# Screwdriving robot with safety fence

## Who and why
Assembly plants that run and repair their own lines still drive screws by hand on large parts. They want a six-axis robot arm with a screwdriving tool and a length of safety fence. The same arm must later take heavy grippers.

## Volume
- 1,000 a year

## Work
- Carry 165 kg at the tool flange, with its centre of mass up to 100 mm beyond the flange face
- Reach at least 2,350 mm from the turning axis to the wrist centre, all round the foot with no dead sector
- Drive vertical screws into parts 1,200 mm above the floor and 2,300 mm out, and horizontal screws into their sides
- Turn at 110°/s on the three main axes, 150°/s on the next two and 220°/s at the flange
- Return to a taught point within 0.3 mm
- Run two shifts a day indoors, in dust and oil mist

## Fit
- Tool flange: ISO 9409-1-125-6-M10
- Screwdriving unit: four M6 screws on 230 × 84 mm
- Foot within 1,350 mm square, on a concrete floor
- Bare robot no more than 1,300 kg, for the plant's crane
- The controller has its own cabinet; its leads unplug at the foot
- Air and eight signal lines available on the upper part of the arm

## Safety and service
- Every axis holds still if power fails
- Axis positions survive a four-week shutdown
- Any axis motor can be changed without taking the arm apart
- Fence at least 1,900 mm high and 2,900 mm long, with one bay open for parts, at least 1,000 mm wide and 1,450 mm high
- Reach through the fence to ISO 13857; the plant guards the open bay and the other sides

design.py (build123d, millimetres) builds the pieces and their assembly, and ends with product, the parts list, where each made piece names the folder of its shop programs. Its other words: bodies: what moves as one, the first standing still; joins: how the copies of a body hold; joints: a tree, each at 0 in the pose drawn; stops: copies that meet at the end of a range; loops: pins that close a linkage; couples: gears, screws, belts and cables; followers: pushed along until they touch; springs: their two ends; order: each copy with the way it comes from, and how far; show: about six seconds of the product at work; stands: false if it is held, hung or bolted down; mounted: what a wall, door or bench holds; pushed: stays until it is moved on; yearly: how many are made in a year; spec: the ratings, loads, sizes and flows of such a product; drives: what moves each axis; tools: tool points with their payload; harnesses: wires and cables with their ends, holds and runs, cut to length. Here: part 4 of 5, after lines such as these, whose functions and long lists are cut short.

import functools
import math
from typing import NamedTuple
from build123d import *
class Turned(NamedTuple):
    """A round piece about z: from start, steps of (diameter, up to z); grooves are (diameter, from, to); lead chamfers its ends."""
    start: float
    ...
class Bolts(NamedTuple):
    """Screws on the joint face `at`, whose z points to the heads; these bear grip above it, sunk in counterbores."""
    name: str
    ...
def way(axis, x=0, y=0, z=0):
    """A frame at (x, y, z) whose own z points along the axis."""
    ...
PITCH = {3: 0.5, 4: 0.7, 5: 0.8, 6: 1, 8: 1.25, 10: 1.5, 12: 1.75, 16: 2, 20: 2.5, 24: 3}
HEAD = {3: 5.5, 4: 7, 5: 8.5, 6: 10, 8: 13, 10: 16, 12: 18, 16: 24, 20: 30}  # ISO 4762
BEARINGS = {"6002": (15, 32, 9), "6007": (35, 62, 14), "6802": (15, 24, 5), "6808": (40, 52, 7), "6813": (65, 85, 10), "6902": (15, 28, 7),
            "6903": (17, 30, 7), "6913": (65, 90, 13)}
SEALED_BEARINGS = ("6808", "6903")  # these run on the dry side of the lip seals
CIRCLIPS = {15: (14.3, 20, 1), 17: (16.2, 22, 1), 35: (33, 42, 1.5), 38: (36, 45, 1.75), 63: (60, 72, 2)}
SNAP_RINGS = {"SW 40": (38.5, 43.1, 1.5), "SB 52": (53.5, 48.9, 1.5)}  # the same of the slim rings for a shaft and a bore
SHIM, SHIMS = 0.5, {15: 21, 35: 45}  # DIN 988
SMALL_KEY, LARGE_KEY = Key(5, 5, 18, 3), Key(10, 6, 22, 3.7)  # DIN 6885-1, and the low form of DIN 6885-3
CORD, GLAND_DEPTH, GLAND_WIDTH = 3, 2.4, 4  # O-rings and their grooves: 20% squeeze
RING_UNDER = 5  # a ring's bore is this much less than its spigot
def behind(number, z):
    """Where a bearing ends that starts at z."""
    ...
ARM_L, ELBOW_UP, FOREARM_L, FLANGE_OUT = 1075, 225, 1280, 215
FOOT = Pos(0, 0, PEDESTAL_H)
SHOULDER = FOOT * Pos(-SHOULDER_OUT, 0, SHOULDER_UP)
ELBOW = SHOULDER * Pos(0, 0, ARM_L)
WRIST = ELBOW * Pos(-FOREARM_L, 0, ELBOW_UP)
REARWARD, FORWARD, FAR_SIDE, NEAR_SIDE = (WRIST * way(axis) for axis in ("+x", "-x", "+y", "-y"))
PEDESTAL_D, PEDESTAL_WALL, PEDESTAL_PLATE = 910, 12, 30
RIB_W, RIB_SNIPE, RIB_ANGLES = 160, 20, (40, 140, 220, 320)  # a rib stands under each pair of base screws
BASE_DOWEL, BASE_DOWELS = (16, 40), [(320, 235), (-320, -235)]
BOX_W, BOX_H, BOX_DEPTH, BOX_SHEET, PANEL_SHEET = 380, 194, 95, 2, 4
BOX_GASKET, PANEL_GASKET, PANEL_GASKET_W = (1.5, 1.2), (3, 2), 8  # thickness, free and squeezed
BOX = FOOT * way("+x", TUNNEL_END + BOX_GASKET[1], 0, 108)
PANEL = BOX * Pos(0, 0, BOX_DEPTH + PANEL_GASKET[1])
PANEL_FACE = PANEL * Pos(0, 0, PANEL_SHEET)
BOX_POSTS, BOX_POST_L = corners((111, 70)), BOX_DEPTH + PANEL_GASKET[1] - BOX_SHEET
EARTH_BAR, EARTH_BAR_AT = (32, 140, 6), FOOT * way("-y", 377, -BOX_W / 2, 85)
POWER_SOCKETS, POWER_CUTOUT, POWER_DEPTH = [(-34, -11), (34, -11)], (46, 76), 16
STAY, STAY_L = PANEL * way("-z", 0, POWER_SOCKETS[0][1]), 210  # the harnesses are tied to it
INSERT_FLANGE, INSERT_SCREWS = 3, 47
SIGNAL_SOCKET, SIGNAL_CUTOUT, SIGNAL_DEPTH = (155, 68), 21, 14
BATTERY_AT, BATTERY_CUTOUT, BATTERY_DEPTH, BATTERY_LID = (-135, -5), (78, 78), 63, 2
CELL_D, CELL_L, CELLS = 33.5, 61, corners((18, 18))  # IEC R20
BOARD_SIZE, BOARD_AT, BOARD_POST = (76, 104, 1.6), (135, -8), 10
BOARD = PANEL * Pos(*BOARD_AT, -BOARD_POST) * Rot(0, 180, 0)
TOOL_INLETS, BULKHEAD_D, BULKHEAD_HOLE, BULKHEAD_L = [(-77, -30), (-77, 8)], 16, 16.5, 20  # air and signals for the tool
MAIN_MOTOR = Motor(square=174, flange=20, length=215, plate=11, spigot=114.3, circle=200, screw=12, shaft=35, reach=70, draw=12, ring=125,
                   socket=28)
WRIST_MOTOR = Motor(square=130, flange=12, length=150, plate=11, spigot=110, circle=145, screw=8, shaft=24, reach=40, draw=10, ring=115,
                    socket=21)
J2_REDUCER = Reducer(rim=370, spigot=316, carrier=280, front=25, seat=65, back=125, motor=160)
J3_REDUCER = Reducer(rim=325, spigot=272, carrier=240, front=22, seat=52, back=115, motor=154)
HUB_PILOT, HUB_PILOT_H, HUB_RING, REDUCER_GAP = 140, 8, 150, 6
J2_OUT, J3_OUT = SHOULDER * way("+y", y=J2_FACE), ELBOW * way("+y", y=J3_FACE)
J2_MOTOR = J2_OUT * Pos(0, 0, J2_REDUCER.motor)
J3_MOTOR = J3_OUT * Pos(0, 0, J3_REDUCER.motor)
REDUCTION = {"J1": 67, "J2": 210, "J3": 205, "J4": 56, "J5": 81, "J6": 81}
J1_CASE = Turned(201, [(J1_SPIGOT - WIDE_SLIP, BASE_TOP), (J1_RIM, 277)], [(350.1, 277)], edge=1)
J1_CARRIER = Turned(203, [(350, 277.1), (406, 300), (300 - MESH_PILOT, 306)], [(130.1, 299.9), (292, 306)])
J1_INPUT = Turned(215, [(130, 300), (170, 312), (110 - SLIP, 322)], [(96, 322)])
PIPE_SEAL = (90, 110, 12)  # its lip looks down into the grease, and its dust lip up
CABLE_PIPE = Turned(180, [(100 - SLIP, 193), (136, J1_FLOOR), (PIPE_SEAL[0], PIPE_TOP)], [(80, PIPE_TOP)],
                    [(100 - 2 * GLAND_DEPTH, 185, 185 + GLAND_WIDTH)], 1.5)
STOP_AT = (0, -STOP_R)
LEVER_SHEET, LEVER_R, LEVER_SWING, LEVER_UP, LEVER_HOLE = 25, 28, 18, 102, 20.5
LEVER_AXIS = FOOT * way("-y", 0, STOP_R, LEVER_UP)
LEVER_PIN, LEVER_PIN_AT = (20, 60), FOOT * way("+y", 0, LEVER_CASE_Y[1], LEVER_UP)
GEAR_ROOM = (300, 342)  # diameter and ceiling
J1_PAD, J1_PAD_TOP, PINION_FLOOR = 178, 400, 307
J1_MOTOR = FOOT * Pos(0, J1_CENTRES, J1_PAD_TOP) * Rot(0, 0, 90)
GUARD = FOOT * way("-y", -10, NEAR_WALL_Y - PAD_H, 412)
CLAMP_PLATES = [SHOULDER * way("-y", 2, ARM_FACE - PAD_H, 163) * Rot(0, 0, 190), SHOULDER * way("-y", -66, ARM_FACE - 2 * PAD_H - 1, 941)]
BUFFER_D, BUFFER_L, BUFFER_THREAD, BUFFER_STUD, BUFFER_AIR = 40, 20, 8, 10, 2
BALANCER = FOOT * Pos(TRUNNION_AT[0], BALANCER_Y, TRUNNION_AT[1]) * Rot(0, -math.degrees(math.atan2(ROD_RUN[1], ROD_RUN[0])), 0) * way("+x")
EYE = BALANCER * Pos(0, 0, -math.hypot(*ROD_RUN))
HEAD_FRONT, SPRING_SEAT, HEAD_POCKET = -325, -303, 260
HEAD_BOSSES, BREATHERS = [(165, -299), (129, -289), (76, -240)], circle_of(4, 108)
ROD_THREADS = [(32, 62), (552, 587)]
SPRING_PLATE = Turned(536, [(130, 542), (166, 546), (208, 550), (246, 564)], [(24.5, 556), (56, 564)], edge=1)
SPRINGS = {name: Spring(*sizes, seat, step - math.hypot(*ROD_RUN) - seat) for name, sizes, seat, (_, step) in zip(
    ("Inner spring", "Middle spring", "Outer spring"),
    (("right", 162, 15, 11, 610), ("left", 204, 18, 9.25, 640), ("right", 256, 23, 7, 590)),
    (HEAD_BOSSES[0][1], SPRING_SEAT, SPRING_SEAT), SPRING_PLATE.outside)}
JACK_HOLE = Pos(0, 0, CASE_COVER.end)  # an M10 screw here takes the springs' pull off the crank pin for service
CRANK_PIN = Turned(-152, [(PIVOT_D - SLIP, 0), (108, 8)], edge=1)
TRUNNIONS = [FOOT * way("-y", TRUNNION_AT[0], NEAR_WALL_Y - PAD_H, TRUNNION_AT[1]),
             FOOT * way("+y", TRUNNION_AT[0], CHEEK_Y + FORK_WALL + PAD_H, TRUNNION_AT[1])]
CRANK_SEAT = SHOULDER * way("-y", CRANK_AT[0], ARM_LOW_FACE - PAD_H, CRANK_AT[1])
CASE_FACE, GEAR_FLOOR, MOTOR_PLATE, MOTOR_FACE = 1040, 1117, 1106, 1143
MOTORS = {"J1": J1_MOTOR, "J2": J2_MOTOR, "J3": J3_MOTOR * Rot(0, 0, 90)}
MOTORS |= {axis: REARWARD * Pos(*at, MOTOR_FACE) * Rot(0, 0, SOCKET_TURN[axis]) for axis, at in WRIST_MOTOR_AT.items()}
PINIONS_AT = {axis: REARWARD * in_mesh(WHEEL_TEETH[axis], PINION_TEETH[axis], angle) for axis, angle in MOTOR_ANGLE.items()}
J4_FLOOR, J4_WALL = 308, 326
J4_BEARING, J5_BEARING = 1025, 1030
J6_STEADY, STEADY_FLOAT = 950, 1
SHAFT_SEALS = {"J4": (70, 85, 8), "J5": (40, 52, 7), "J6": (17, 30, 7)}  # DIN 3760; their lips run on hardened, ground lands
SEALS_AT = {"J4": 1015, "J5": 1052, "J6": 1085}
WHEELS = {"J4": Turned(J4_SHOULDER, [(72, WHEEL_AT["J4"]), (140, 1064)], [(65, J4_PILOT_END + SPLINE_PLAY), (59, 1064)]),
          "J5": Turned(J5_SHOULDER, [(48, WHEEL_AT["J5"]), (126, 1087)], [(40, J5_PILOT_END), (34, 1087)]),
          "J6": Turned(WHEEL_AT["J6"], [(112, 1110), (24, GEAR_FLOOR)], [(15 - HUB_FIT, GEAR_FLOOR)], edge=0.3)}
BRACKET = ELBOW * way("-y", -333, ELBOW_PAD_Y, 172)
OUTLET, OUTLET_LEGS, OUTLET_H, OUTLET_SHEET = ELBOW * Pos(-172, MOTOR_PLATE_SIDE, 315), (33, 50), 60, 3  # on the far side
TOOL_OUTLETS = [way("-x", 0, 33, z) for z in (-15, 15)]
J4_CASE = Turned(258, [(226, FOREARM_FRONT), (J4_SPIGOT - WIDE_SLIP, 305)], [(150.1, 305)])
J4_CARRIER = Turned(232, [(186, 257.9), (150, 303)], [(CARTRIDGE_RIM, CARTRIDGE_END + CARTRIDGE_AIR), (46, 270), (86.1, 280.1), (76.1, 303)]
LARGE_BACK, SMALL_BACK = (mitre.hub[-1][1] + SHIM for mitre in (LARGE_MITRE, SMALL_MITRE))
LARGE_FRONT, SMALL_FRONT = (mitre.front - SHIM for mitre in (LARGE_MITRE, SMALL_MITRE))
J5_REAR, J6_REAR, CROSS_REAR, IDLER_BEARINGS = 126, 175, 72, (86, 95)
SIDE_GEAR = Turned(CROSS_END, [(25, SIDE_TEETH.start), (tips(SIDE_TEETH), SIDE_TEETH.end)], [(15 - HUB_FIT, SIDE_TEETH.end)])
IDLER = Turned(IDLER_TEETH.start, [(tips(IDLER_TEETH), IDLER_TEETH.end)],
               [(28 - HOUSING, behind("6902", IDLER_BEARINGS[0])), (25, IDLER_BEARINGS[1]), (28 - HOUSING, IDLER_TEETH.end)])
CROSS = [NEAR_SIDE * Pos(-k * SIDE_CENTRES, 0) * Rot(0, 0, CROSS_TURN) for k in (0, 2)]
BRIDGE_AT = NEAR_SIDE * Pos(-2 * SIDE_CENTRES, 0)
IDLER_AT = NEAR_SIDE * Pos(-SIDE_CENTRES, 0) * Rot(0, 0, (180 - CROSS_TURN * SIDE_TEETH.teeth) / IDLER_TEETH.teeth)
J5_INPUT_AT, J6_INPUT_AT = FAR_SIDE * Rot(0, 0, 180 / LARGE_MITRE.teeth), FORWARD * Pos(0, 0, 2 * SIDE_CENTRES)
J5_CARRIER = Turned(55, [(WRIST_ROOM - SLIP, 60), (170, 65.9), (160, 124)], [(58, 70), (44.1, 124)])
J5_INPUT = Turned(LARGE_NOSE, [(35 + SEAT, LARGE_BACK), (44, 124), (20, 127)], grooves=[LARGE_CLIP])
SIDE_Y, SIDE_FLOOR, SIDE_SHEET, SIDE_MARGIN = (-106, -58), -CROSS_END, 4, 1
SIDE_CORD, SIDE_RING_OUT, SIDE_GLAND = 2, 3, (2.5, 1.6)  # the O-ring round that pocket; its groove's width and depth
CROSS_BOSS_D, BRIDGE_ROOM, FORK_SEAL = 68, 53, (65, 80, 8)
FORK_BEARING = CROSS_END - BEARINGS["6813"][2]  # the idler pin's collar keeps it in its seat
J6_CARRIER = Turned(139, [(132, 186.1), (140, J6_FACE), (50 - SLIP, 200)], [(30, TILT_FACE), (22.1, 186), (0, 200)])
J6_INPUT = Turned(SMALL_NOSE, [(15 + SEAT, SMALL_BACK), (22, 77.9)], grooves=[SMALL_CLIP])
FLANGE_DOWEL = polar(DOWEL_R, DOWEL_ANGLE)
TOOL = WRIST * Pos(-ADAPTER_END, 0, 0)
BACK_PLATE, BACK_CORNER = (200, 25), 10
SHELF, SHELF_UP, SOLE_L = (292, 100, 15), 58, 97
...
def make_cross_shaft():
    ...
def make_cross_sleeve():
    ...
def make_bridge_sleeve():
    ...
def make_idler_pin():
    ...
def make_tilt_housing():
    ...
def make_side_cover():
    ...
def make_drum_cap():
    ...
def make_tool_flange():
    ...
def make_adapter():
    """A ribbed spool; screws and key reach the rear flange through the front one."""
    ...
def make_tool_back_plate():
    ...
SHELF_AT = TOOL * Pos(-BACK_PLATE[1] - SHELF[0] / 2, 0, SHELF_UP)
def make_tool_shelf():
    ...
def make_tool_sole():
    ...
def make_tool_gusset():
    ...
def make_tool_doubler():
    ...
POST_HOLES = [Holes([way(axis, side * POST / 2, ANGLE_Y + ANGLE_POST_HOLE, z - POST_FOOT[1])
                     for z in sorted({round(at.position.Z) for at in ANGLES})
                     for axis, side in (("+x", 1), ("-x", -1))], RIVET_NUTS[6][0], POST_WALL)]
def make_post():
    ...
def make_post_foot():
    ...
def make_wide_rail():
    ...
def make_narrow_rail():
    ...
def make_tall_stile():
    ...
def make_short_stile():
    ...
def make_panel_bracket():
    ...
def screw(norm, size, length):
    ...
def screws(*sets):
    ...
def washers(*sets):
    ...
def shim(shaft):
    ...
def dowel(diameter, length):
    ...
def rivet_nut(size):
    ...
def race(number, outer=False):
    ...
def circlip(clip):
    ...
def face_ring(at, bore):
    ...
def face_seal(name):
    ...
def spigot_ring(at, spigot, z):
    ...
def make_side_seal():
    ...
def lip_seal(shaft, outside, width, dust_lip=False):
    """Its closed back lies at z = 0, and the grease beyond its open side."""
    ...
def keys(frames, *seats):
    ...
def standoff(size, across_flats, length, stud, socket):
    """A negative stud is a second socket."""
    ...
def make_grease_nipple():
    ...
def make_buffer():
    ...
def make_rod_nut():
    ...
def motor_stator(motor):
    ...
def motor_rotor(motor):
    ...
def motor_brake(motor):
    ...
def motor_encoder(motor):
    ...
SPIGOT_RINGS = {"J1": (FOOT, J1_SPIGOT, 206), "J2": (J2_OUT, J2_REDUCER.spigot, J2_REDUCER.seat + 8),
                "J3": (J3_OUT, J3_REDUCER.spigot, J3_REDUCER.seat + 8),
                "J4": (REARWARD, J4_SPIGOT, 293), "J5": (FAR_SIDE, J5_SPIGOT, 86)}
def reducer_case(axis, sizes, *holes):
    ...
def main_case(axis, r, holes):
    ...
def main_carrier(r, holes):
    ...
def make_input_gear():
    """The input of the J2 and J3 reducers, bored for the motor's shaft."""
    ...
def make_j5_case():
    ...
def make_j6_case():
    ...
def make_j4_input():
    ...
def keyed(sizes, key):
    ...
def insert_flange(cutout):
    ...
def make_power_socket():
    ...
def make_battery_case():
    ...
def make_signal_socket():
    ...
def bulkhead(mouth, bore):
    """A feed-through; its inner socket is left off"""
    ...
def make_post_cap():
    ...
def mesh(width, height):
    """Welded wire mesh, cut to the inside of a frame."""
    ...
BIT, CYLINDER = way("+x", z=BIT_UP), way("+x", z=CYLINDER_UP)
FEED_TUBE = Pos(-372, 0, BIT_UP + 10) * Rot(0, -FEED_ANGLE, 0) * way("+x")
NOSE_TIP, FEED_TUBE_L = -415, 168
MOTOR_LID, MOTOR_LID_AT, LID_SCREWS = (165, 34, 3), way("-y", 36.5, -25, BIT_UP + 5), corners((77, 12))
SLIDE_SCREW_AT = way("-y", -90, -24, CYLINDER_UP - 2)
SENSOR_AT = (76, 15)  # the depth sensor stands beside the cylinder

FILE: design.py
def make_driver_frame():
    with BuildPart() as frame:
        pad(oblong(*SHELF[:2], at=(-171, 0)), 73, 85)
        across(outline([(-317, 85), (-296, 85), (-296, 103), (-305, 103), (-305, 184), (-317, 184)]), -18, 18)
        across(outline([(-40, 85), (-28, 85), (-28, 104), (-8, 104), (-8, 140), (-30, 140), (-30, 112), (-40, 103)]), -18, 18)
        turn(Turned(NOSE_TIP, [(12, -383), (22, -317), (20, -295)], edge=2), BIT)
        turn(Turned(0, [(18, 50), (11, 120), (20, 145), (11, 163), (18, FEED_TUBE_L)], edge=1), FEED_TUBE)
        turn(Turned(0, [(22, 42), (16, 60)], edge=2), FEED_TUBE * way("+y", z=132))
        pad(discs(5.2), NOSE_TIP, -290, BIT, CUT)
        pad(discs(8.1), -40, 0, CYLINDER, CUT)
        drill(clear(DRIVER_BOLTS, TOOL))
    return frame.part


def make_driver_rail():
    with BuildPart() as rail:
        pad(outline([(-10, 85), (10, 85), (10, 91), (7, 94), (10, 97), (10, 103), (-10, 103), (-10, 97), (-7, 94), (-10, 91)]), -296, -40,
            way("+x"))
    return rail.part


def make_driver_cylinder():
    with BuildPart() as cylinder:
        turn(Turned(-8, [(30, 20), (25, 58), (32, 75), (25, 122), (30, 150), (22, 176)], [(8.1, 150), (0, 176)], edge=1), CYLINDER)
        pad(outline([(14, 0, 7), (*SENSOR_AT, 7)]), 34, 42, CYLINDER)
        turn(Turned(25, [(10, 86), (5, 118), (10, 188)]), CYLINDER * Pos(*SENSOR_AT))
        pad(discs(12, (12, 0), (66, 0)), CYLINDER_UP + 8, CYLINDER_UP + 22)
    return cylinder.part


def cap_heads(size, at, *points):
    pad(discs(HEAD[size], *points), 0, size, at)
    for x, y in points:
        pad(flats(0.8 * size), size / 2, size, at * Pos(x, y), CUT)


def make_driver_slide():
    with BuildPart() as slide:
        across(outline([(-133, 90), (-48, 90), (-48, 190), (-59, 190), (-59, 137), (-133, 137), (-133, 132), (-144, 132), (-144, 116),
                        (-133, 116)]), -24, 24)
        pad(outline([(-10.05, 85), (10.05, 85), (10.05, 91), (7.1, 94), (10.05, 97), (10.05, 103.05), (-10.05, 103.05), (-10.05, 97),
                     (-7.1, 94), (-10.05, 91)]), -140, -40, way("+x"), CUT)
        pad(oblong(50, 53, 9, (0, 5)), -48, 121, BIT)
        turn(Turned(-135, [(32, -59)], [(12.1, -70), (0, -59)], [(28, z, z + 4) for z in (-128, -106, -90, -74)], 1), BIT)
        turn(Turned(120, [(28, 139)], edge=3), BIT * Pos(0, 5))
        pad(discs(8), -48, 120, CYLINDER)
        pad(oblong(*MOTOR_LID), 0, 1, MOTOR_LID_AT)
        cap_heads(4, MOTOR_LID_AT, *LID_SCREWS)
        cap_heads(8, SLIDE_SCREW_AT * Pos(0, 0, -3), (0, 0))
    return slide.part


def make_driver_spindle():
    return plain(Turned(-330, [(5, -182), (19, -160), (15, -135.1), (12, -70.1)]))


# ---------------------------------------------------------------- Assembly
MAIN_AXES, WRIST_AXES = ("J1", "J2", "J3"), ("J4", "J5", "J6")
ROTORS = {"J1": J1_MOTOR, "J2": J2_MOTOR, "J3": J3_MOTOR} | {axis: at * Pos(0, 0, MOTOR_FACE) for axis, at in PINIONS_AT.items()}


def frame_sides(panel, angles):
    return [panel.at * Rot(0, angle, 0) * Pos(0, 0, ((panel.width if angle % 180 else panel.height) - TUBE) / 2) for angle in angles]


def each(frames, piece):
    return [at * piece for at in frames]


if __name__ == "__main__":
    bearings = {"6002": [*(at * Pos(0, 0, z) for at in CROSS for z in (SMALL_BACK, CROSS_REAR)), REARWARD * Pos(0, 0, GEAR_FLOOR)],
                "6007": [REARWARD * Pos(0, 0, z) for z in (LARGE_BACK, J5_REAR)], "6802": [REARWARD * Pos(0, 0, J6_REAR)],
                "6808": [REARWARD * Pos(0, 0, J5_BEARING)], "6813": [NEAR_SIDE * Pos(0, 0, FORK_BEARING)],
                "6902": [REARWARD * Pos(0, 0, SMALL_BACK), *(IDLER_AT * Pos(0, 0, z) for z in IDLER_BEARINGS)],
                "6903": [REARWARD * Pos(0, 0, J6_STEADY)], "6913": [REARWARD * Pos(0, 0, J4_BEARING)]}
    air_unions, tool_sockets = ([PANEL_FACE * Pos(*inlet), OUTLET * outlet] for inlet, outlet in zip(TOOL_INLETS, TOOL_OUTLETS))
    main_motors, wrist_motors = ([MOTORS[axis] for axis in axes] for axes in (MAIN_AXES, WRIST_AXES))
    large_mitres, small_mitres = [REARWARD, J5_INPUT_AT], [REARWARD, *CROSS, J6_INPUT_AT]
    service_holes = [*(at * Pos(0, 0, CRANK_PIN.end) for at in (*TRUNNIONS, CRANK_SEAT)), BALANCER * JACK_HOLE]
    tool_sides = [TOOL * way("-y", y=y) for y in (GUSSET_SHEET - GUSSET_OUT, GUSSET_OUT)]
    assembly = Compound(children=[
        make_floor_plate(),  # Floor plate
        Pos(0, 0, PEDESTAL_PLATE) * Rot(0, 0, 135) * make_pedestal_shell(),  # Pedestal shell
        *each([Rot(0, 0, a) * way("-y", PEDESTAL_D / 2 - PEDESTAL_WALL - 0.05, PEDESTAL_WALL / 2, PEDESTAL_PLATE) for a in RIB_ANGLES],
              make_pedestal_rib()),  # Pedestal rib
        TOP_PLATE * make_top_plate(),  # Top plate
        FOOT * make_base(),  # Base
        *each([FOOT * Pos(x, y, -BASE_DOWEL[1] / 2) for x, y in BASE_DOWELS], dowel(*BASE_DOWEL)),  # Base dowel
        *washers(BASE_BOLTS),  # Base washer
        *screws(BASE_BOLTS),  # Base screw
        LEVER_AXIS * Rot(0, 0, LEVER_SWING) * Pos(0, 0, -LEVER_SHEET / 2) * make_stop_lever(),  # Stop lever

        LEVER_PIN_AT * way("-z") * dowel(*LEVER_PIN),  # Lever pin
        BOX * Pos(0, 0, -BOX_GASKET[0]) * make_box_gasket(),  # Box gasket
        BOX * make_connector_box(),  # Connector box
        EARTH_BAR_AT * make_earth_bar(),  # Earth bar
        *screws(EARTH_BOLTS),  # Earth screw
        *screws(BAR_BOND),  # Bar bonding screw
        *screws(BASE_BOND),  # Base bonding screw
        *screws(PANEL_BOND),  # Panel bonding screw
        *washers(EARTH_BOLTS, BAR_BOND, BASE_BOND, PANEL_BOND),  # Toothed washer
        *each([BOX * Pos(x, y, BOX_SHEET) for x, y in BOX_POSTS], standoff(6, 10, BOX_POST_L, 13, 14)),  # Box standoff
        PANEL * make_connector_panel(),  # Connector panel
        PANEL * Pos(0, 0, -PANEL_GASKET[0]) * make_panel_gasket(),  # Panel gasket
        *screws(PANEL_BOLTS),  # Panel screw
        *each(air_unions, bulkhead(8, 5)),  # Air union
        *each(tool_sockets, bulkhead(10, 0)),  # Tool socket
        *each([at * way("-z", z=-sheet) for pair in (air_unions, tool_sockets) for at, sheet in zip(pair, (PANEL_SHEET, OUTLET_SHEET))],
              plate(flats(19) - discs(BULKHEAD_D), 4)),  # Bulkhead nut
        STAY * standoff(6, 10, STAY_L, -14, 14),  # Harness stay
        *screws(STAY_BOLTS),  # Stay screw
        *each([PANEL_FACE * Pos(*at) for at in POWER_SOCKETS], make_power_socket()),  # Power socket
        PANEL_FACE * Pos(*SIGNAL_SOCKET) * make_signal_socket(),  # Signal socket
        PANEL * Pos(*SIGNAL_SOCKET, -4) * plate(flats(26) - discs(20), 4),  # Socket nut
        PANEL_FACE * Pos(*BATTERY_AT) * make_battery_case(),  # Battery case
        *each([PANEL_FACE * Pos(*BATTERY_AT) * Pos(*at, INSERT_FLANGE - CELL_L) for at in CELLS],
              plain(Turned(0, [(CELL_D, CELL_L - 1.5), (9, CELL_L)]))),  # Cell
        PANEL_FACE * Pos(*BATTERY_AT, INSERT_FLANGE) * plate(insert_flange(BATTERY_CUTOUT), BATTERY_LID),  # Battery lid
        *screws(BATTERY_BOLTS),  # Battery screw
        *screws(SOCKET_BOLTS),  # Socket screw
        *each(spots(BOARD_BOLTS, up=-BOARD_POST), standoff(3, 5.5, BOARD_POST, 3, 7)),  # Board standoff
        BOARD * make_encoder_board(),  # Encoder board
        *screws(BOARD_BOLTS),  # Board screw
        FOOT * make_cable_pipe(),  # Cable pipe
        spigot_ring(FOOT, 100, sum(CABLE_PIPE.grooves[0][1:]) / 2),  # Pipe foot seal
        *screws(PIPE_BOLTS),  # Pipe screw
        FOOT * reducer_case("J1", J1_CASE, clear(J1_CASE_BOLTS, FOOT)),  # J1 reducer case
        FOOT * sealed(plain(J1_CARRIER, tapped(TURRET_BOLTS, FOOT)), "J1 carrier seal", FOOT),  # J1 reducer carrier
        FOOT * plain(J1_INPUT, tapped(CENTRE_BOLTS, FOOT, 12)),  # J1 reducer input
        spigot_ring(*SPIGOT_RINGS["J1"]),  # J1 case seal
        face_seal("J1 carrier seal"),  # J1 carrier seal
        *screws(J1_CASE_BOLTS),  # J1 case screw
        FOOT * make_centre_gear(),  # Centre gear
        *screws(CENTRE_BOLTS),  # Centre gear screw
        FOOT * make_turret(),  # Turret
        FOOT * Pos(*STOP_AT) * make_stop_pin(),  # Stop pin
        FOOT * way("-z", z=GEAR_ROOM[1] + PIPE_SEAL[2]) * lip_seal(*PIPE_SEAL, dust_lip=True),  # Pipe seal
        *screws(TURRET_BOLTS),  # Turret screw
        J1_MOTOR * Pos(0, 0, -J1_PAD_TOP) * make_j1_pinion(),  # J1 pinion
        J1_MOTOR * Pos(0, 0, -J1_PAD_TOP) * make_j1_pinion_washer(),  # J1 pinion washer
        *each(main_motors, motor_stator(MAIN_MOTOR)),  # Main stator
        *each(main_motors, motor_rotor(MAIN_MOTOR)),  # Main rotor
        *each(main_motors, motor_brake(MAIN_MOTOR)),  # Main brake
        *each(main_motors, motor_encoder(MAIN_MOTOR)),  # Main encoder
        *[face_ring(at, MAIN_MOTOR.ring) for at in main_motors],  # Main motor seal
        *screws(MOTOR_BOLTS["J1"]),  # J1 motor screw
        *screws(MOTOR_BOLTS["J2"]),  # J2 motor screw
        *screws(MOTOR_BOLTS["J3"]),  # J3 motor screw
        *screws(DRAW_BOLTS["J1"]),  # J1 draw screw
        *screws(DRAW_BOLTS["J2"]),  # J2 draw screw
        *screws(DRAW_BOLTS["J3"]),  # J3 draw screw
        J2_OUT * main_case("J2", J2_REDUCER, clear(J2_CASE_BOLTS, J2_OUT)),  # J2 reducer case
        J2_OUT * main_carrier(J2_REDUCER, tapped(J2_HUB_BOLTS, J2_OUT)),  # J2 reducer carrier
        J2_MOTOR * make_input_gear(),  # J2 reducer input
        spigot_ring(*SPIGOT_RINGS["J2"]),  # J2 case seal
        *screws(J2_CASE_BOLTS),  # J2 case screw
        *[face_ring(at, HUB_RING) for at in (J2_OUT, J3_OUT)],  # Hub seal
        *each(BUFFERS, make_buffer()),  # Buffer
        *each(NIPPLES, make_grease_nipple()),  # Grease nipple
        *each(VENTS, screw("ISO4026", 8, 8)),  # Vent plug
        GUARD * make_cable_guard(),  # Cable guard
        *screws(GUARD_BOLTS),  # Guard screw
        SHOULDER * make_lower_arm(),  # Lower arm
        *screws(J2_HUB_BOLTS),  # J2 hub screw
        *screws(J3_HUB_BOLTS),  # J3 hub screw
        LOW_COVER_BOLTS.at * make_shoulder_cover(),  # Shoulder cover
        *screws(LOW_COVER_BOLTS),  # Shoulder cover screw
        TOP_COVER_BOLTS.at * make_elbow_cover(),  # Elbow cover
        *screws(TOP_COVER_BOLTS),  # Elbow cover screw
        ARM_COVER_BOLTS.at * make_arm_cover(),  # Arm cover
        *screws(ARM_COVER_BOLTS),  # Arm cover screw
        *each(CLAMP_PLATES, make_clamp_plate()),  # Clamp plate
        *screws(PLATE_BOLTS[0]),  # Lower plate screw
        *screws(PLATE_BOLTS[1]),  # Upper plate screw
        *each(TIE_POSTS[:1], standoff(6, 10, 95, 13, 14)),  # Tie post
        *each(TIE_POSTS[1:], standoff(6, 10, 45, 13, 14)),  # Short tie post
        *each(CLAMPS, make_cable_clamp()),  # Cable clamp
        *screws(CLAMP_BOLTS[0]),  # Turret clamp screw
        *screws(CLAMP_BOLTS[1]),  # Lower clamp screw
        *screws(CLAMP_BOLTS[2]),  # Upper clamp screw
        *screws(CLAMP_BOLTS[3]),  # Elbow clamp screw
        BALANCER * make_balancer_case(),  # Balancer case
        BALANCER * make_balancer_head(),  # Balancer head
        *screws(HEAD_BOLTS),  # Balancer head screw
        BALANCER * make_balancer_cover(),  # Balancer cover
        *screws(HATCH_BOLTS),  # Balancer cover screw
        BALANCER * make_guide_bush(),  # Guide bush
        EYE * make_rod_eye(),  # Rod eye
        EYE * make_balancer_rod(),  # Balancer rod
        EYE * make_spring_plate(),  # Spring plate
        EYE * Pos(0, 0, SPRING_PLATE.inside[0][1]) * make_rod_nut(),  # Rod nut
        BALANCER * Pos(0, 0, HEAD_BOSSES[0][1]) * make_inner_spring(),  # Inner spring
        BALANCER * Pos(0, 0, SPRING_SEAT) * make_middle_spring(),  # Middle spring
        BALANCER * Pos(0, 0, SPRING_SEAT) * make_outer_spring(),  # Outer spring
        *each([*(BALANCER * at for at in CASE_BUSHES), *(EYE * at for at in EYE_BUSHES)], make_pivot_bush()),  # Pivot bush
        *each(TRUNNIONS, make_trunnion_pin()),  # Trunnion pin
        *screws(TRUNNION_BOLTS[0]),  # Near trunnion screw
        *screws(TRUNNION_BOLTS[1]),  # Far trunnion screw
        CRANK_SEAT * make_crank_pin(),  # Crank pin
        *screws(CRANK_BOLTS),  # Crank pin screw
        *each(service_holes, screw("ISO4026", 10, 10)),  # Service plug
        J3_OUT * main_case("J3", J3_REDUCER, clear(J3_CASE_BOLTS, J3_OUT)),  # J3 reducer case
        J3_OUT * main_carrier(J3_REDUCER, tapped(J3_HUB_BOLTS, J3_OUT)),  # J3 reducer carrier
        MOTORS["J3"] * make_input_gear(),  # J3 reducer input
        spigot_ring(*SPIGOT_RINGS["J3"]),  # J3 case seal
        *screws(J3_CASE_BOLTS),  # J3 case screw
        ELBOW * make_elbow_housing(),  # Elbow housing
        BRACKET * make_elbow_bracket(),  # Elbow bracket
        *screws(BRACKET_BOLTS),  # Bracket screw
        OUTLET * make_outlet_bracket(),  # Outlet bracket
        *screws(OUTLET_BOLTS),  # Outlet screw
        *each(wrist_motors, motor_stator(WRIST_MOTOR)),  # Wrist stator
        *each([ROTORS[axis] for axis in WRIST_AXES], motor_rotor(WRIST_MOTOR)),  # Wrist rotor
        *each(wrist_motors, motor_brake(WRIST_MOTOR)),  # Wrist brake
        *each(wrist_motors, motor_encoder(WRIST_MOTOR)),  # Wrist encoder
        *[face_ring(at, WRIST_MOTOR.ring) for at in wrist_motors],  # Wrist motor seal
        *screws(MOTOR_BOLTS["J4"]),  # J4 motor screw
        *screws(MOTOR_BOLTS["J5"]),  # J5 motor screw
        *screws(MOTOR_BOLTS["J6"]),  # J6 motor screw
        PINIONS_AT["J4"] * make_j4_pinion(),  # J4 pinion
        PINIONS_AT["J5"] * make_j5_pinion(),  # J5 pinion
        PINIONS_AT["J6"] * make_j6_pinion(),  # J6 pinion
        *each(PINIONS_AT.values(), make_pinion_washer()),  # Pinion washer
        *screws(DRAW_BOLTS["J4"]),  # J4 draw screw
        *screws(DRAW_BOLTS["J5"]),  # J5 draw screw
        *screws(DRAW_BOLTS["J6"]),  # J6 draw screw
        REARWARD * make_forearm(),  # Forearm
        face_seal("Forearm seal"),  # Forearm seal
        *washers(FOREARM_BOLTS),  # Forearm washer
        *screws(FOREARM_BOLTS),  # Forearm screw
        RETAINER_BOLTS.at * make_bearing_retainer(),  # Bearing retainer
        *screws(RETAINER_BOLTS),  # Retainer screw
        *each([REARWARD * way("-z", z=J4_WALL + SHAFT_SEALS["J4"][2]), REARWARD * Pos(0, 0, SEALS_AT["J4"])],
              lip_seal(*SHAFT_SEALS["J4"])),  # J4 shaft seal
        REARWARD * Pos(0, 0, SEALS_AT["J5"]) * lip_seal(*SHAFT_SEALS["J5"]),  # J5 shaft seal
        REARWARD * Pos(0, 0, SEALS_AT["J6"]) * lip_seal(*SHAFT_SEALS["J6"]),  # J6 shaft seal
        REARWARD * make_j4_tube(),  # J4 tube
        REARWARD * make_j5_tube(),  # J5 tube
        REARWARD * make_j6_shaft(),  # J6 shaft
        REARWARD * make_j4_wheel(),  # J4 wheel
        REARWARD * make_j5_wheel(),  # J5 wheel
        REARWARD * make_j6_wheel(),  # J6 wheel
        REARWARD * reducer_case("J4", J4_CASE, clear(J4_CASE_BOLTS, REARWARD)),  # J4 reducer case
        REARWARD * sealed(plain(J4_CARRIER, tapped(WRIST_BOLTS, REARWARD)), "J4 carrier seal", REARWARD),  # J4 reducer carrier
        REARWARD * make_j4_input(),  # J4 reducer input
        spigot_ring(*SPIGOT_RINGS["J4"]),  # J4 case seal
        face_seal("J4 carrier seal"),  # J4 carrier seal
        *screws(J4_CASE_BOLTS),  # J4 case screw
        WRIST * make_wrist_body(),  # Wrist body
        *screws(WRIST_BOLTS),  # Wrist screw
        REARWARD * make_bevel_cartridge(),  # Bevel cartridge
        *screws(CARTRIDGE_BOLTS),  # Cartridge screw
        REARWARD * make_j5_quill(),  # J5 quill
        REARWARD * make_j6_quill(),  # J6 quill
        *each(large_mitres, make_large_mitre_gear()),  # Large mitre gear
        *each(small_mitres, make_small_mitre_gear()),  # Small mitre gear
        WRIST * make_tilt_housing(),  # Tilt housing
        FAR_SIDE * make_j5_case(),  # J5 reducer case
        FAR_SIDE * sealed(plain(J5_CARRIER, clear(J5_HUB_BOLTS, FAR_SIDE)), "J5 carrier seal", FAR_SIDE),  # J5 reducer carrier
        J5_INPUT_AT * keyed(J5_INPUT, LARGE_MITRE_KEY),  # J5 reducer input
        spigot_ring(*SPIGOT_RINGS["J5"]),  # J5 case seal
        face_seal("J5 carrier seal"),  # J5 carrier seal
        face_seal("Drum cap seal"),  # Drum cap seal
        *screws(J5_HUB_BOLTS),  # J5 hub screw
        FAR_SIDE * make_drum_cap(),  # Drum cap
        *screws(J5_CASE_BOLTS),  # J5 case screw
        NEAR_SIDE * Pos(0, 0, -SIDE_Y[1]) * lip_seal(*FORK_SEAL),  # Fork seal
        NEAR_SIDE * make_cross_sleeve(),  # Cross sleeve
        *screws(CROSS_BOLTS),  # Cross sleeve screw
        BRIDGE_AT * make_bridge_sleeve(),  # Bridge sleeve
        *screws(BRIDGE_BOLTS),  # Bridge sleeve screw
        *each(CROSS, make_cross_shaft()),  # Cross shaft
        *each(CROSS, make_side_gear()),  # Side gear
        IDLER_AT * make_idler_pin(),  # Idler pin
        IDLER_AT * make_idler_gear(),  # Idler gear
        SIDE_BOLTS.at * Pos(0, 0, -SIDE_GLAND[1] / 2) * make_side_seal(),  # Side cover seal
        SIDE_BOLTS.at * make_side_cover(),  # Side cover
        *screws(SIDE_BOLTS),  # Side cover screw
        FORWARD * make_j6_case(),  # J6 reducer case
        FORWARD * plain(J6_CARRIER, tapped(FLANGE_BOLTS, FORWARD)),  # J6 reducer carrier
        J6_INPUT_AT * keyed(J6_INPUT, SMALL_MITRE_KEY),  # J6 reducer input
        face_seal("J6 case seal"),  # J6 case seal
        *screws(J6_CASE_BOLTS),  # J6 case screw
        FORWARD * make_tool_flange(),  # Tool flange
        *screws(FLANGE_BOLTS),  # Flange screw
        *each(bearings["6002"], race("6002")),  # Bearing 6002 inner
        *each(bearings["6002"], race("6002", True)),  # Bearing 6002 outer
        *each(bearings["6007"], race("6007")),  # Bearing 6007 inner
        *each(bearings["6007"], race("6007", True)),  # Bearing 6007 outer
        *each(bearings["6802"], race("6802")),  # Bearing 6802 inner
        *each(bearings["6802"], race("6802", True)),  # Bearing 6802 outer
        *each(bearings["6808"], race("6808")),  # Bearing 6808 inner
        *each(bearings["6808"], race("6808", True)),  # Bearing 6808 outer
        *each(bearings["6813"], race("6813")),  # Bearing 6813 inner
        *each(bearings["6813"], race("6813", True)),  # Bearing 6813 outer
        *each(bearings["6902"], race("6902")),  # Bearing 6902 inner
        *each(bearings["6902"], race("6902", True)),  # Bearing 6902 outer
        *each(bearings["6903"], race("6903")),  # Bearing 6903 inner
        *each(bearings["6903"], race("6903", True)),  # Bearing 6903 outer
        *each(bearings["6913"], race("6913")),  # Bearing 6913 inner
        *each(bearings["6913"], race("6913", True)),  # Bearing 6913 outer
        *keys(large_mitres, LARGE_MITRE_KEY),  # Large key
        *keys(small_mitres, SMALL_MITRE_KEY) + keys(CROSS, SIDE_KEY) + keys([REARWARD], J6_SHAFT_KEY),  # Small key
        *each([at * Pos(0, 0, z) for z in (SMALL_BACK - SHIM, SMALL_FRONT) for at in small_mitres], shim(15)),  # Shim 15
        *each([at * Pos(0, 0, z) for z in (LARGE_BACK - SHIM, LARGE_FRONT) for at in large_mitres], shim(35)),  # Shim 35
        *each([*(at * way("-z", z=SMALL_FRONT) for at in small_mitres), *(at * Pos(0, 0, SIDE_GEAR.end) for at in CROSS),
               IDLER_AT * Pos(0, 0, IDLER.end), REARWARD * Pos(0, 0, behind("6802", J6_REAR))], circlip(15)),  # Circlip 15
        REARWARD * Pos(0, 0, behind("6903", J6_STEADY)) * circlip(17),  # Circlip 17
        *each([*(at * way("-z", z=LARGE_FRONT) for at in large_mitres), REARWARD * Pos(0, 0, behind("6007", J5_REAR))],
              circlip(35)),  # Circlip 35
        REARWARD * Pos(0, 0, WHEELS["J5"].end) * circlip(38),  # Circlip 38
        REARWARD * Pos(0, 0, WHEELS["J4"].end) * circlip(63),  # Circlip 63
        REARWARD * Pos(0, 0, behind("6808", J5_BEARING)) * circlip("SW 40"),  # Snap ring SW 40
        REARWARD * Pos(0, 0, behind("6808", J5_BEARING)) * circlip("SB 52"),  # Snap ring SB 52
        FORWARD * Pos(*FLANGE_DOWEL, FLANGE_OUT - 10) * dowel(10, 20),  # Dowel
        FORWARD * make_adapter(),  # Adapter
        *screws(ADAPTER_BOLTS),  # Adapter screw
        TOOL_BOLTS.at * make_tool_back_plate(),  # Tool back plate
        SHELF_AT * make_tool_shelf(),  # Tool shelf
        TOOL * Pos(-BACK_PLATE[1] - SOLE_L / 2, 0, -SHELF_UP - SHELF[2]) * make_tool_sole(),  # Tool sole
        *each(tool_sides, make_tool_gusset()),  # Tool gusset
        *each([TOOL * way("-y", DOUBLER_X, -GUSSET_OUT), TOOL * way("+y", DOUBLER_X, GUSSET_OUT)], make_tool_doubler()),  # Tool doubler
        *screws(TOOL_BOLTS),  # Tool screw
        TOOL * make_driver_frame(),  # Driver frame
        TOOL * make_driver_rail(),  # Driver rail
        TOOL * make_driver_cylinder(),  # Driver cylinder
        TOOL * make_driver_slide(),  # Driver slide

        TOOL * BIT * make_driver_spindle(),  # Driver spindle
        *screws(DRIVER_BOLTS),  # Driver screw
        *each([Pos(x, FENCE_Y) for x in POST_X], make_post_foot()),  # Post foot
        *each([Pos(x, FENCE_Y, POST_FOOT[1]) for x in POST_X], make_post()),  # Post
        *each([Pos(x, FENCE_Y, POST_TOP - POST_CAP) for x in POST_X], make_post_cap()),  # Post cap
        *each(frame_sides(PANELS[0], (0, 180)) + frame_sides(PANELS[2], (0, 180)), make_wide_rail()),  # Wide rail
        *each(frame_sides(PANELS[1], (0, 180)), make_narrow_rail()),  # Narrow rail
        *each(frame_sides(PANELS[0], (90, 270)), make_short_stile()),  # Short stile
        *each(frame_sides(PANELS[1], (90, 270)) + frame_sides(PANELS[2], (90, 270)), make_tall_stile()),  # Tall stile
        PANELS[0].at * mesh(WIDE, SHORT),  # Short mesh
        PANELS[1].at * mesh(NARROW, TALL),  # Narrow mesh
        PANELS[2].at * mesh(WIDE, TALL),  # Wide mesh
        *each([Pos(x, FENCE_Y, POST_FOOT[1]) * at for x in POST_X for at in POST_HOLES[0].mouths], rivet_nut(6)),  # Post nut
        *each([at for bolts in FRAME_BOLTS for at in spots(bolts)], rivet_nut(5)),  # Frame nut
        *each(ANGLES, make_panel_bracket()),  # Panel bracket
        *screws(*POST_BOLTS),  # Post screw
        *screws(*FRAME_BOLTS),  # Frame screw
    ])


# ---------------------------------------------------------------- List of pieces
ALL_BOLTS = [BASE_BOLTS, PIPE_BOLTS, J1_CASE_BOLTS, CENTRE_BOLTS, TURRET_BOLTS, J2_CASE_BOLTS, J3_CASE_BOLTS, J2_HUB_BOLTS, J3_HUB_BOLTS,
             LOW_COVER_BOLTS, TOP_COVER_BOLTS, ARM_COVER_BOLTS,
             *MOTOR_BOLTS.values(), *DRAW_BOLTS.values(), HEAD_BOLTS, HATCH_BOLTS, *TRUNNION_BOLTS, CRANK_BOLTS, FOREARM_BOLTS,
             J4_CASE_BOLTS, WRIST_BOLTS, J5_HUB_BOLTS,
             J5_CASE_BOLTS, SIDE_BOLTS, J6_CASE_BOLTS, FLANGE_BOLTS, ADAPTER_BOLTS, TOOL_BOLTS, DRIVER_BOLTS, GUARD_BOLTS, BRACKET_BOLTS,
             *PLATE_BOLTS, *CLAMP_BOLTS,
             PANEL_BOLTS, STAY_BOLTS, SOCKET_BOLTS, BATTERY_BOLTS, BOARD_BOLTS, EARTH_BOLTS, BAR_BOND, BASE_BOND, PANEL_BOND, OUTLET_BOLTS,
             RETAINER_BOLTS, CARTRIDGE_BOLTS, CROSS_BOLTS, BRIDGE_BOLTS, *POST_BOLTS, *FRAME_BOLTS]
YELLOW, BLACK, DARK_GREY, GREY, TEAL, OCHRE, RUST = (f"#{rgb} paint"
                                                     for rgb in ("e6dc0a", "1e1c22", "504c52", "8c8a8e", "0a7078", "9c9a08", "b05428"))
S235, DC01, C45, ALLOY, CASE_STEEL = "mild steel S235", "steel DC01", "steel C45", "alloy steel 42CrMo4", "case-hardening steel 16MnCr5"
MOTOR_NAMES = {"Main": "AC servomotor 400 V 5.5 kW 30 Nm 4000 rpm with brake and absolute encoder",
               "Wrist": "AC servomotor 400 V 2.5 kW 12 Nm 4000 rpm with brake and absolute encoder"}
# The reducers' ratings in N m; each motor gives at least as much through its gearing
RATED = {"J1": 3900, "J2": 5000, "J3": 4900, "J4": 1170, "J5": 1220, "J6": 600}
SPEED = {"J1": 110, "J2": 110, "J3": 110, "J4": 150, "J5": 150, "J6": 220}
REDUCER_GRAMS = {"J1": (27000, 52000, 5000), "J2": (22000, 44000, 1200), "J3": (16000, 35000, 1200), "J4": (5200, 7500, 400),
                 "J5": (4800, 8500, 650), "J6": (3400, 5350, 150)}
DRIVER_NAME = "screwdriving unit with feed slide, air cylinder, air motor and feed nose, depth sensor clamped 90 farther forward"


def made(material, finish, *names):
    return {name: {"folder": name.lower().replace(" ", "_"), "material": material, "finish": finish} for name in names}


def bought(name, material, finish=None, **more):
    return {"bought": name, "material": material, "finish": finish or material, **more}


def bearing_name(number):
    kind = f"{number}-2RS C3, sealed and greased for life" if number in SEALED_BEARINGS else f"{number} C3"
    return "BEARING 6002" if number == "6002" else "ball bearing {}, {} x {} x {}".format(kind, *BEARINGS[number])


def thread(male, size, start, end, at=HERE, pitch=None):
    return {"male": male, "d": size, "pitch": pitch or PITCH[size], "from": point(at, z=start), "to": point(at, z=end)}


def threads(holes):
    return [thread(False, holes.tap, 0, -holes.tap_depth, at) for at in holes.mouths]


def point(frame, x=0, y=0, z=0):
    return [round(v, 3) for v in (frame * Pos(x, y, z)).position]


def heading(frame, x=0, y=0, z=1):
    return [round(v, 6) for v in ((frame * Pos(x, y, z)).position - frame.position).normalized()]


PIECES = {
    **made(S235, GREY, "Floor plate", "Pedestal shell", "Pedestal rib", "Top plate"),
    **made("cast iron", DARK_GREY, "Base"), **made(DC01, DARK_GREY, "Connector box"),
    **made(S235, DARK_GREY, "Connector panel", "Earth bar"),
    **made("FR4", "green", "Encoder board"),
    **made("ductile iron", YELLOW, "Turret", "Lower arm", "Balancer case", "Balancer head", "Wrist body", "Tilt housing"),
    # The foundry solution-treats the aluminium castings and ages them to T6
    **made("aluminium A356", YELLOW, "Elbow housing", "Forearm"), **made("aluminium A356", "aluminium", "Adapter"),
    **made("aluminium 6061-T6", YELLOW, "Drum cap", "Balancer cover"), **made("aluminium 6061-T6", "aluminium", "Cable pipe"),
    **made(DC01, YELLOW, "Shoulder cover", "Elbow cover", "Arm cover", "Cable guard", "Cable clamp"),
    **made(S235, YELLOW, "Side cover", "Clamp plate", "Elbow bracket"),
    **made(CASE_STEEL, "steel", "Centre gear", "J1 pinion", "Side gear", "Idler gear", "Large mitre gear", "Small mitre gear",
           *(f"{axis} {gear}" for axis in WRIST_AXES for gear in ("pinion", "wheel"))),
    **made(ALLOY, "steel", "J4 tube", "J5 tube", "J6 shaft", "J5 quill", "J6 quill", "Cross shaft", "Idler pin", "J1 pinion washer",
           "Pinion washer"), **made(ALLOY, "chrome", "Balancer rod"),
    **made(C45, "blackened steel", "Trunnion pin", "Crank pin", "Tool flange", "Rod eye", "Spring plate"),
    **made(C45, "steel", "Bevel cartridge", "Cross sleeve"),
    **made("phosphor bronze", "bronze", "Guide bush", "Pivot bush"), **made("spring steel", "blackened steel", *SPRINGS),
    **made(S235, RUST, "Tool back plate", "Tool shelf", "Tool sole", "Tool gusset", "Tool doubler"),
    **made(S235, TEAL, "Post", "Post foot"), **made(S235, OCHRE, "Wide rail", "Narrow rail", "Short stile", "Tall stile"),
    **made(DC01, "zinc steel", "Panel bracket"), **made(DC01, YELLOW, "Outlet bracket"),
    **made(C45, "steel", "Bridge sleeve"), **made(S235, "steel", "Bearing retainer"),
    **made("structural steel S355", "blackened steel", "Stop lever"), **made(ALLOY, "blackened steel", "Stop pin"),
    **made("rubber NBR", "black rubber", "Box gasket"), **made("foam", "black rubber", "Panel gasket"),
    **{f"{size} mesh": bought(f"welded wire mesh 50 x 50 x 3, {size.lower()} sheet", S235, OCHRE) for size in ("Short", "Narrow", "Wide")},
    **{f"Driver {part}": bought(DRIVER_NAME, material, finish, grams=grams) for part, material, finish, grams in (
        ("frame", "aluminium", GREY, 1400), ("rail", "steel", BLACK, 600), ("cylinder", "aluminium", BLACK, 320),
        ("slide", "aluminium", GREY, 1900), ("spindle", "steel", BLACK, 150))},
    **{name: bought(f"blind rivet nut M{size}, low head", "steel", "zinc steel", threads=[thread(False, size, 0, -RIVET_NUTS[size][1])])
       for name, size in (("Post nut", 6), ("Frame nut", 5))},
    "Post cap": bought("ribbed tube plug 60 x 60", "LDPE", "#0a7078 plastic"),
    **{bolts.name: {"bought": f"{bolts.norm} M{bolts.size}x{bolts.length}",
                    "finish": "blackened steel" if bolts.norm != "ISO7380" else "zinc steel"} for bolts in ALL_BOLTS},
    **{f"{axis} reducer {part}": bought(f"{axis} cycloidal reducer {REDUCTION[axis]}:1, {RATED[axis]} Nm, with main bearings and lip seal",
                                        "steel", finish, grams=grams)
       for axis in REDUCTION for part, finish, grams in zip(("case", "carrier", "input"), (BLACK, BLACK, "steel"), REDUCER_GRAMS[axis])},
    **{f"{size} {part}": bought(MOTOR_NAMES[size], "steel", finish, grams=grams)
       for size, masses in (("Main", (16500, 6000, 4500, 900)), ("Wrist", (7200, 2500, 1900, 600)))
       for part, finish, grams in zip(("stator", "rotor", "brake", "encoder"), (BLACK, "steel", "zinc steel", "#c80a14 plastic"), masses)},
    **{f"Bearing {number} {part}": bought(bearing_name(number), "steel") for number in BEARINGS for part in ("inner", "outer")},
    **{f"{axis} case seal": bought(f"ORING {spigot - RING_UNDER}x{CORD}", "rubber NBR", "black rubber")
       for axis, (_, spigot, _) in SPIGOT_RINGS.items()},
    **{name: bought(f"ORING {bore}x{CORD}", "rubber NBR", "black rubber")
       for name, bore in (("Main motor seal", MAIN_MOTOR.ring), ("Wrist motor seal", WRIST_MOTOR.ring), ("Hub seal", HUB_RING),
                          ("Pipe foot seal", 100 - RING_UNDER), *((name, bore) for name, (_, bore) in FACE_RINGS.items()))},
    "Side cover seal": bought(f"O-ring 148 x {SIDE_CORD}, laid in its groove", "rubber NBR", "black rubber"),
    **{name: bought("radial lip seal {} x {} x {}".format(*sizes), "rubber NBR", "black rubber")
       for name, sizes in (("Fork seal", FORK_SEAL), *((f"{axis} shaft seal", s) for axis, s in SHAFT_SEALS.items()))},
    "Pipe seal": bought("radial lip seal {} x {} x {}, DIN 3760 AS with dust lip".format(*PIPE_SEAL), "rubber NBR", "black rubber"),
    **{f"Circlip {shaft}": bought(f"circlip DIN 471 {shaft}", "spring steel", "blackened steel", flexible=True) for shaft in CIRCLIPS},
    **{f"Snap ring {size}": bought(f"snap ring {size}", "spring steel", "blackened steel", flexible=True) for size in SNAP_RINGS},
    **{f"Shim {shaft}": bought(f"shim washers DIN 988 {shaft} x {outside}, a pack of {SHIM} nominal, chosen to the mesh", "steel")
       for shaft, outside in SHIMS.items()},
    "Base washer": bought("hardened washer DIN 7349 {} x {} x {}".format(*BASE_BOLTS.washer), "steel", "blackened steel"),
    "Forearm washer": {"bought": "ISO7089 M12", "finish": "blackened steel"},
    "Toothed washer": bought("toothed lock washer DIN 6798 A 6.4", "spring steel", "zinc steel"),
    **{name: {"bought": "ISO2338 {}x{}".format(*sizes)} for name, sizes in (("Base dowel", BASE_DOWEL), ("Lever pin", LEVER_PIN))},
    **{name: bought("parallel key DIN 6885 {} x {} x {}".format(*key), "steel")
       for name, key in (("Large key", LARGE_KEY), ("Small key", SMALL_KEY))},
    "Rod nut": {"bought": "ISO7040 M24"}, "Dowel": {"bought": "ISO2338 10x20"}, "Vent plug": {"bought": "ISO4026 M8x8"},
    "Service plug": {"bought": "ISO4026 M10x10", "finish": "blackened steel"},
    "Grease nipple": bought("grease nipple DIN 71412 A M8", "steel", "zinc steel", threads=[thread(True, 8, 0, -6)]),
    "Buffer": bought("solid polyurethane buffer 40 x 20, 90 Shore A, on a steel plate with stud M8 x 10", "TPU", "black rubber", grams=55,
                     threads=[thread(True, BUFFER_THREAD, 0, -BUFFER_STUD)]),
    **{name: bought(f"hexagon spacer M6 x {length}, male-female", "steel", "zinc steel",
                    threads=[thread(True, 6, 0, -13), thread(False, 6, length, length - 14)])
       for name, length in (("Box standoff", BOX_POST_L), ("Tie post", 95), ("Short tie post", 45))},
    "Harness stay": bought(f"hexagon spacer M6 x {STAY_L}, female-female", "steel", "zinc steel",
                           threads=[thread(False, 6, 0, 14), thread(False, 6, STAY_L, STAY_L - 14)]),
    "Board standoff": bought("hexagon spacer M3 x 10, male-female", "brass", threads=[thread(True, 3, 0, -3), thread(False, 3, 10, 3)]),
    "Power socket": bought("heavy-duty panel socket, 24 poles and leading PE, 500 V 16 A, with four earth terminals on its frame",
                           "aluminium", grams=140),
    "Signal socket": bought("round panel socket, 17 poles, M20 x 1.5", "brass", "nickel", grams=35,
                            threads=[thread(True, 20, 0, -SIGNAL_DEPTH, pitch=1.5)]),
    "Socket nut": bought("lock nut M20 x 1.5", "brass", "nickel", threads=[thread(False, 20, 0, 4, pitch=1.5)]),
    **{name: bought(f"{kind}, M16 x 1.5", "brass", "nickel", grams=35, threads=[thread(True, BULKHEAD_D, 0, -BULKHEAD_L, pitch=1.5)])
       for name, kind in (("Air union", "push-in bulkhead union for 8 hose"), ("Tool socket", "M12 panel feed-through, 8 poles"))},
    "Bulkhead nut": bought("lock nut M16 x 1.5", "brass", "nickel", threads=[thread(False, BULKHEAD_D, 0, 4, pitch=1.5)]),
    "Battery case": bought("panel battery holder for four D cells in series, with contact springs and a resettable fuse of 0.2 A", "ABS",
                           "black plastic", grams=120),
    "Battery lid": bought("lid of the battery holder, with contact bridges", "ABS", "black plastic", grams=15),
    "Cell": bought("alkaline cell LR20 1.5 V", "steel", grams=140),
}
for bolts in (LOW_COVER_BOLTS, TOP_COVER_BOLTS, SIDE_BOLTS, HATCH_BOLTS, GUARD_BOLTS, BRACKET_BOLTS, *PLATE_BOLTS):
    PIECES[bolts.name]["finish"] = YELLOW
for name, holes in {"J1 reducer carrier": tapped(TURRET_BOLTS, FOOT), "J1 reducer input": tapped(CENTRE_BOLTS, FOOT, 12),
                    "J2 reducer carrier": tapped(J2_HUB_BOLTS, J2_OUT),
                    "J3 reducer carrier": tapped(J3_HUB_BOLTS, J3_OUT), "J4 reducer carrier": tapped(WRIST_BOLTS, REARWARD),
                    "J6 reducer carrier": tapped(FLANGE_BOLTS, FORWARD),
                    "Rod eye": EYE_HOLES[0]}.items():
    PIECES[name]["threads"] = threads(holes)
for size, motor in (("Main", MAIN_MOTOR), ("Wrist", WRIST_MOTOR)):
    PIECES[f"{size} rotor"]["threads"] = [thread(False, motor.draw, -motor.reach, 28 - motor.reach)]
PIECES["Balancer rod"]["threads"] = [thread(True, 24, *span) for span in ROD_THREADS]


# ---------------------------------------------------------------- Bodies, joints and gearing
def copies(name, *numbers):
    return [f"{name}-{k}" for k in numbers]


def named(*items):
    """Copies, from names, lists of them and sets of screws; a name without a number is its first copy."""
    names = []
    for item in items:
        if isinstance(item, Bolts):
            names += copies(item.name, *range(1, len(item.points) + 1))
        elif isinstance(item, str):
            names.append(item if "-" in item or "@" in item else f"{item}-1")
        else:
            names += named(*item)
    return names


def of_motor(axis, part):
    return f"Main {part}-{MAIN_AXES.index(axis) + 1}" if axis in MAIN_AXES else f"Wrist {part}-{WRIST_AXES.index(axis) + 1}"


def standing(*axes):
    """What of each motor stays with its link."""
    return [[of_motor(axis, part) for part in ("stator", "brake", "encoder", "motor seal")] + [MOTOR_BOLTS[axis]] for axis in axes]


def inner(number, *k):
    return copies(f"Bearing {number} inner", *k)


def outer(number, *k):
    return copies(f"Bearing {number} outer", *k)


def large_mitre(k):
    return [f"Shim 35-{k}", f"Large key-{k}", f"Large mitre gear-{k}", f"Shim 35-{k + 2}", f"Circlip 35-{k}"]


def small_mitre(k):
    return [f"Shim 15-{k}", f"Small key-{k}", f"Small mitre gear-{k}", f"Shim 15-{k + 4}", f"Circlip 15-{k}"]


WASHERS = {"J1": "J1 pinion washer", "J4": "Pinion washer-1", "J5": "Pinion washer-2", "J6": "Pinion washer-3"}
FOREARM_WASHERS = copies("Forearm washer", *range(1, len(FOREARM_BOLTS.points) + 1))
BODIES = {
    "base": named("Base"),
    "turret": named("Turret", TURRET_BOLTS, "J1 reducer carrier", "J1 carrier seal", "Pipe seal", standing("J1", "J2"), "J2 reducer case",
                    "J2 case seal", J2_CASE_BOLTS, "Cable guard", GUARD_BOLTS,
                    "Tie post", "Cable clamp-1", CLAMP_BOLTS[0], TRUNNION_BOLTS,
                    copies("Trunnion pin", 1, 2), copies("Service plug", 1, 2), "Stop pin", "Grease nipple-2", "Vent plug-1"),
    "stop lever": named("Stop lever"),
    "lower arm": named("Lower arm", "J2 reducer carrier", "J3 reducer carrier", J2_HUB_BOLTS, J3_HUB_BOLTS, "Shoulder cover", "Elbow cover",
                       LOW_COVER_BOLTS, TOP_COVER_BOLTS, "Arm cover", ARM_COVER_BOLTS,
                       copies("Hub seal", 1, 2), copies("Clamp plate", 1, 2), PLATE_BOLTS, copies("Cable clamp", 2, 3), CLAMP_BOLTS[1:3],
                       "Crank pin", CRANK_BOLTS, "Service plug-3", copies("Buffer", 1, 2, 3, 4), copies("Vent plug", 2, 3)),
    "forearm": named("Elbow housing", "Forearm", "Forearm seal", FOREARM_BOLTS, "J3 reducer case", "J3 case seal", J3_CASE_BOLTS,
                     "J4 reducer case", "J4 case seal", J4_CASE_BOLTS, standing("J3", *WRIST_AXES),
                     "Elbow bracket", BRACKET_BOLTS, "Cable clamp-4", CLAMP_BOLTS[3], copies("Short tie post", 1, 2), outer(6913, 1),
                     outer(6002, 5), FOREARM_WASHERS, "Bearing retainer", RETAINER_BOLTS, copies("J4 shaft seal", 1, 2),
                     copies("Grease nipple", 3, 4, 5), copies("Vent plug", 4, 5),
                     "Outlet bracket", OUTLET_BOLTS, "Air union-2", "Tool socket-2", copies("Bulkhead nut", 2, 4)),
    "wrist": named("Wrist body", WRIST_BOLTS, "J4 reducer carrier", "J4 carrier seal", "J5 reducer carrier", "J5 carrier seal",
                   J5_HUB_BOLTS, "Bevel cartridge", CARTRIDGE_BOLTS, outer(6007, 1, 2), "Cross sleeve", CROSS_BOLTS, outer(6002, 1, 2),
                   inner(6813, 1), copies("Vent plug", 6, 7)),
    "fork": named("Tilt housing", "J5 reducer case", "J5 case seal", "Drum cap", "Drum cap seal", J5_CASE_BOLTS, "Vent plug-8",
                  copies("Grease nipple", 6, 7), "J6 reducer case", "J6 case seal", J6_CASE_BOLTS, "Side cover", "Side cover seal",
                  SIDE_BOLTS, "Fork seal", outer(6813, 1), "Bridge sleeve", BRIDGE_BOLTS, outer(6002, 3, 4), "Idler pin",
                  inner(6902, 2, 3), "Circlip 15-7"),
    "flange": named("Tool flange", FLANGE_BOLTS, "J6 reducer carrier", "Dowel", "Adapter", ADAPTER_BOLTS, "Tool back plate", "Tool shelf",
                    "Tool sole", copies("Tool gusset", 1, 2),
                    copies("Tool doubler", 1, 2), TOOL_BOLTS, "Driver frame", "Driver rail", "Driver cylinder", DRIVER_BOLTS),
    "driver slide": named("Driver slide"),
    "driver spindle": named("Driver spindle"),
    "balancer case": named("Balancer case", "Balancer head", HEAD_BOLTS, "Balancer cover", HATCH_BOLTS, "Guide bush",
                           copies("Pivot bush", 1, 2), *SPRINGS, "Service plug-4"),
    "balancer rod": named("Balancer rod", "Rod eye", "Spring plate", "Rod nut", copies("Pivot bush", 3, 4)),
    "centre gear": named("Centre gear", CENTRE_BOLTS, "J1 reducer input"),
    **{f"{axis} rotor": named(of_motor(axis, "rotor"), DRAW_BOLTS[axis],
                              [f"{axis} pinion", WASHERS[axis]] if axis in WASHERS else f"{axis} reducer input") for axis in MOTORS},
    "J4 shaft": named("J4 tube", "J4 wheel", "J4 reducer input", "Circlip 63", inner(6913, 1), outer(6808, 1), "Snap ring SB 52",
                      "J5 shaft seal"),
    "J5 shaft": named("J5 tube", "J5 wheel", "Circlip 38", inner(6808, 1), "Snap ring SW 40", "J6 shaft seal", outer(6903, 1)),
    "J6 shaft": named("J6 shaft", "J6 wheel", "Small key-7", inner(6002, 5), inner(6903, 1), "Circlip 17"),
    "J5 quill": named("J5 quill", large_mitre(1), "Circlip 35-3", inner(6007, 1, 2), outer(6902, 1), outer(6802, 1)),
    "J6 quill": named("J6 quill", small_mitre(1), "Circlip 15-8", inner(6902, 1), inner(6802, 1)),
    "J5 input": named("J5 reducer input", large_mitre(2)),
    "cross shaft 1": named("Cross shaft-1", small_mitre(2), "Small key-5", "Circlip 15-5", inner(6002, 1, 2)),
    "side gear": named("Side gear-1"),
    "cross shaft 2": named("Cross shaft-2", "Side gear-2", small_mitre(3), "Small key-6", "Circlip 15-6", inner(6002, 3, 4)),
    "idler": named("Idler gear", outer(6902, 2, 3)),
    "J6 input": named("J6 reducer input", small_mitre(4)),
}


def hinge(name, on, frame, moves=None, **more):
    return {"name": name, "type": "hinge", "on": on, "moves": moves or name, "at": point(frame), "axis": heading(frame), **more}


def others_still(axis):
    return {other: 0 for other in MOTORS if other != axis}
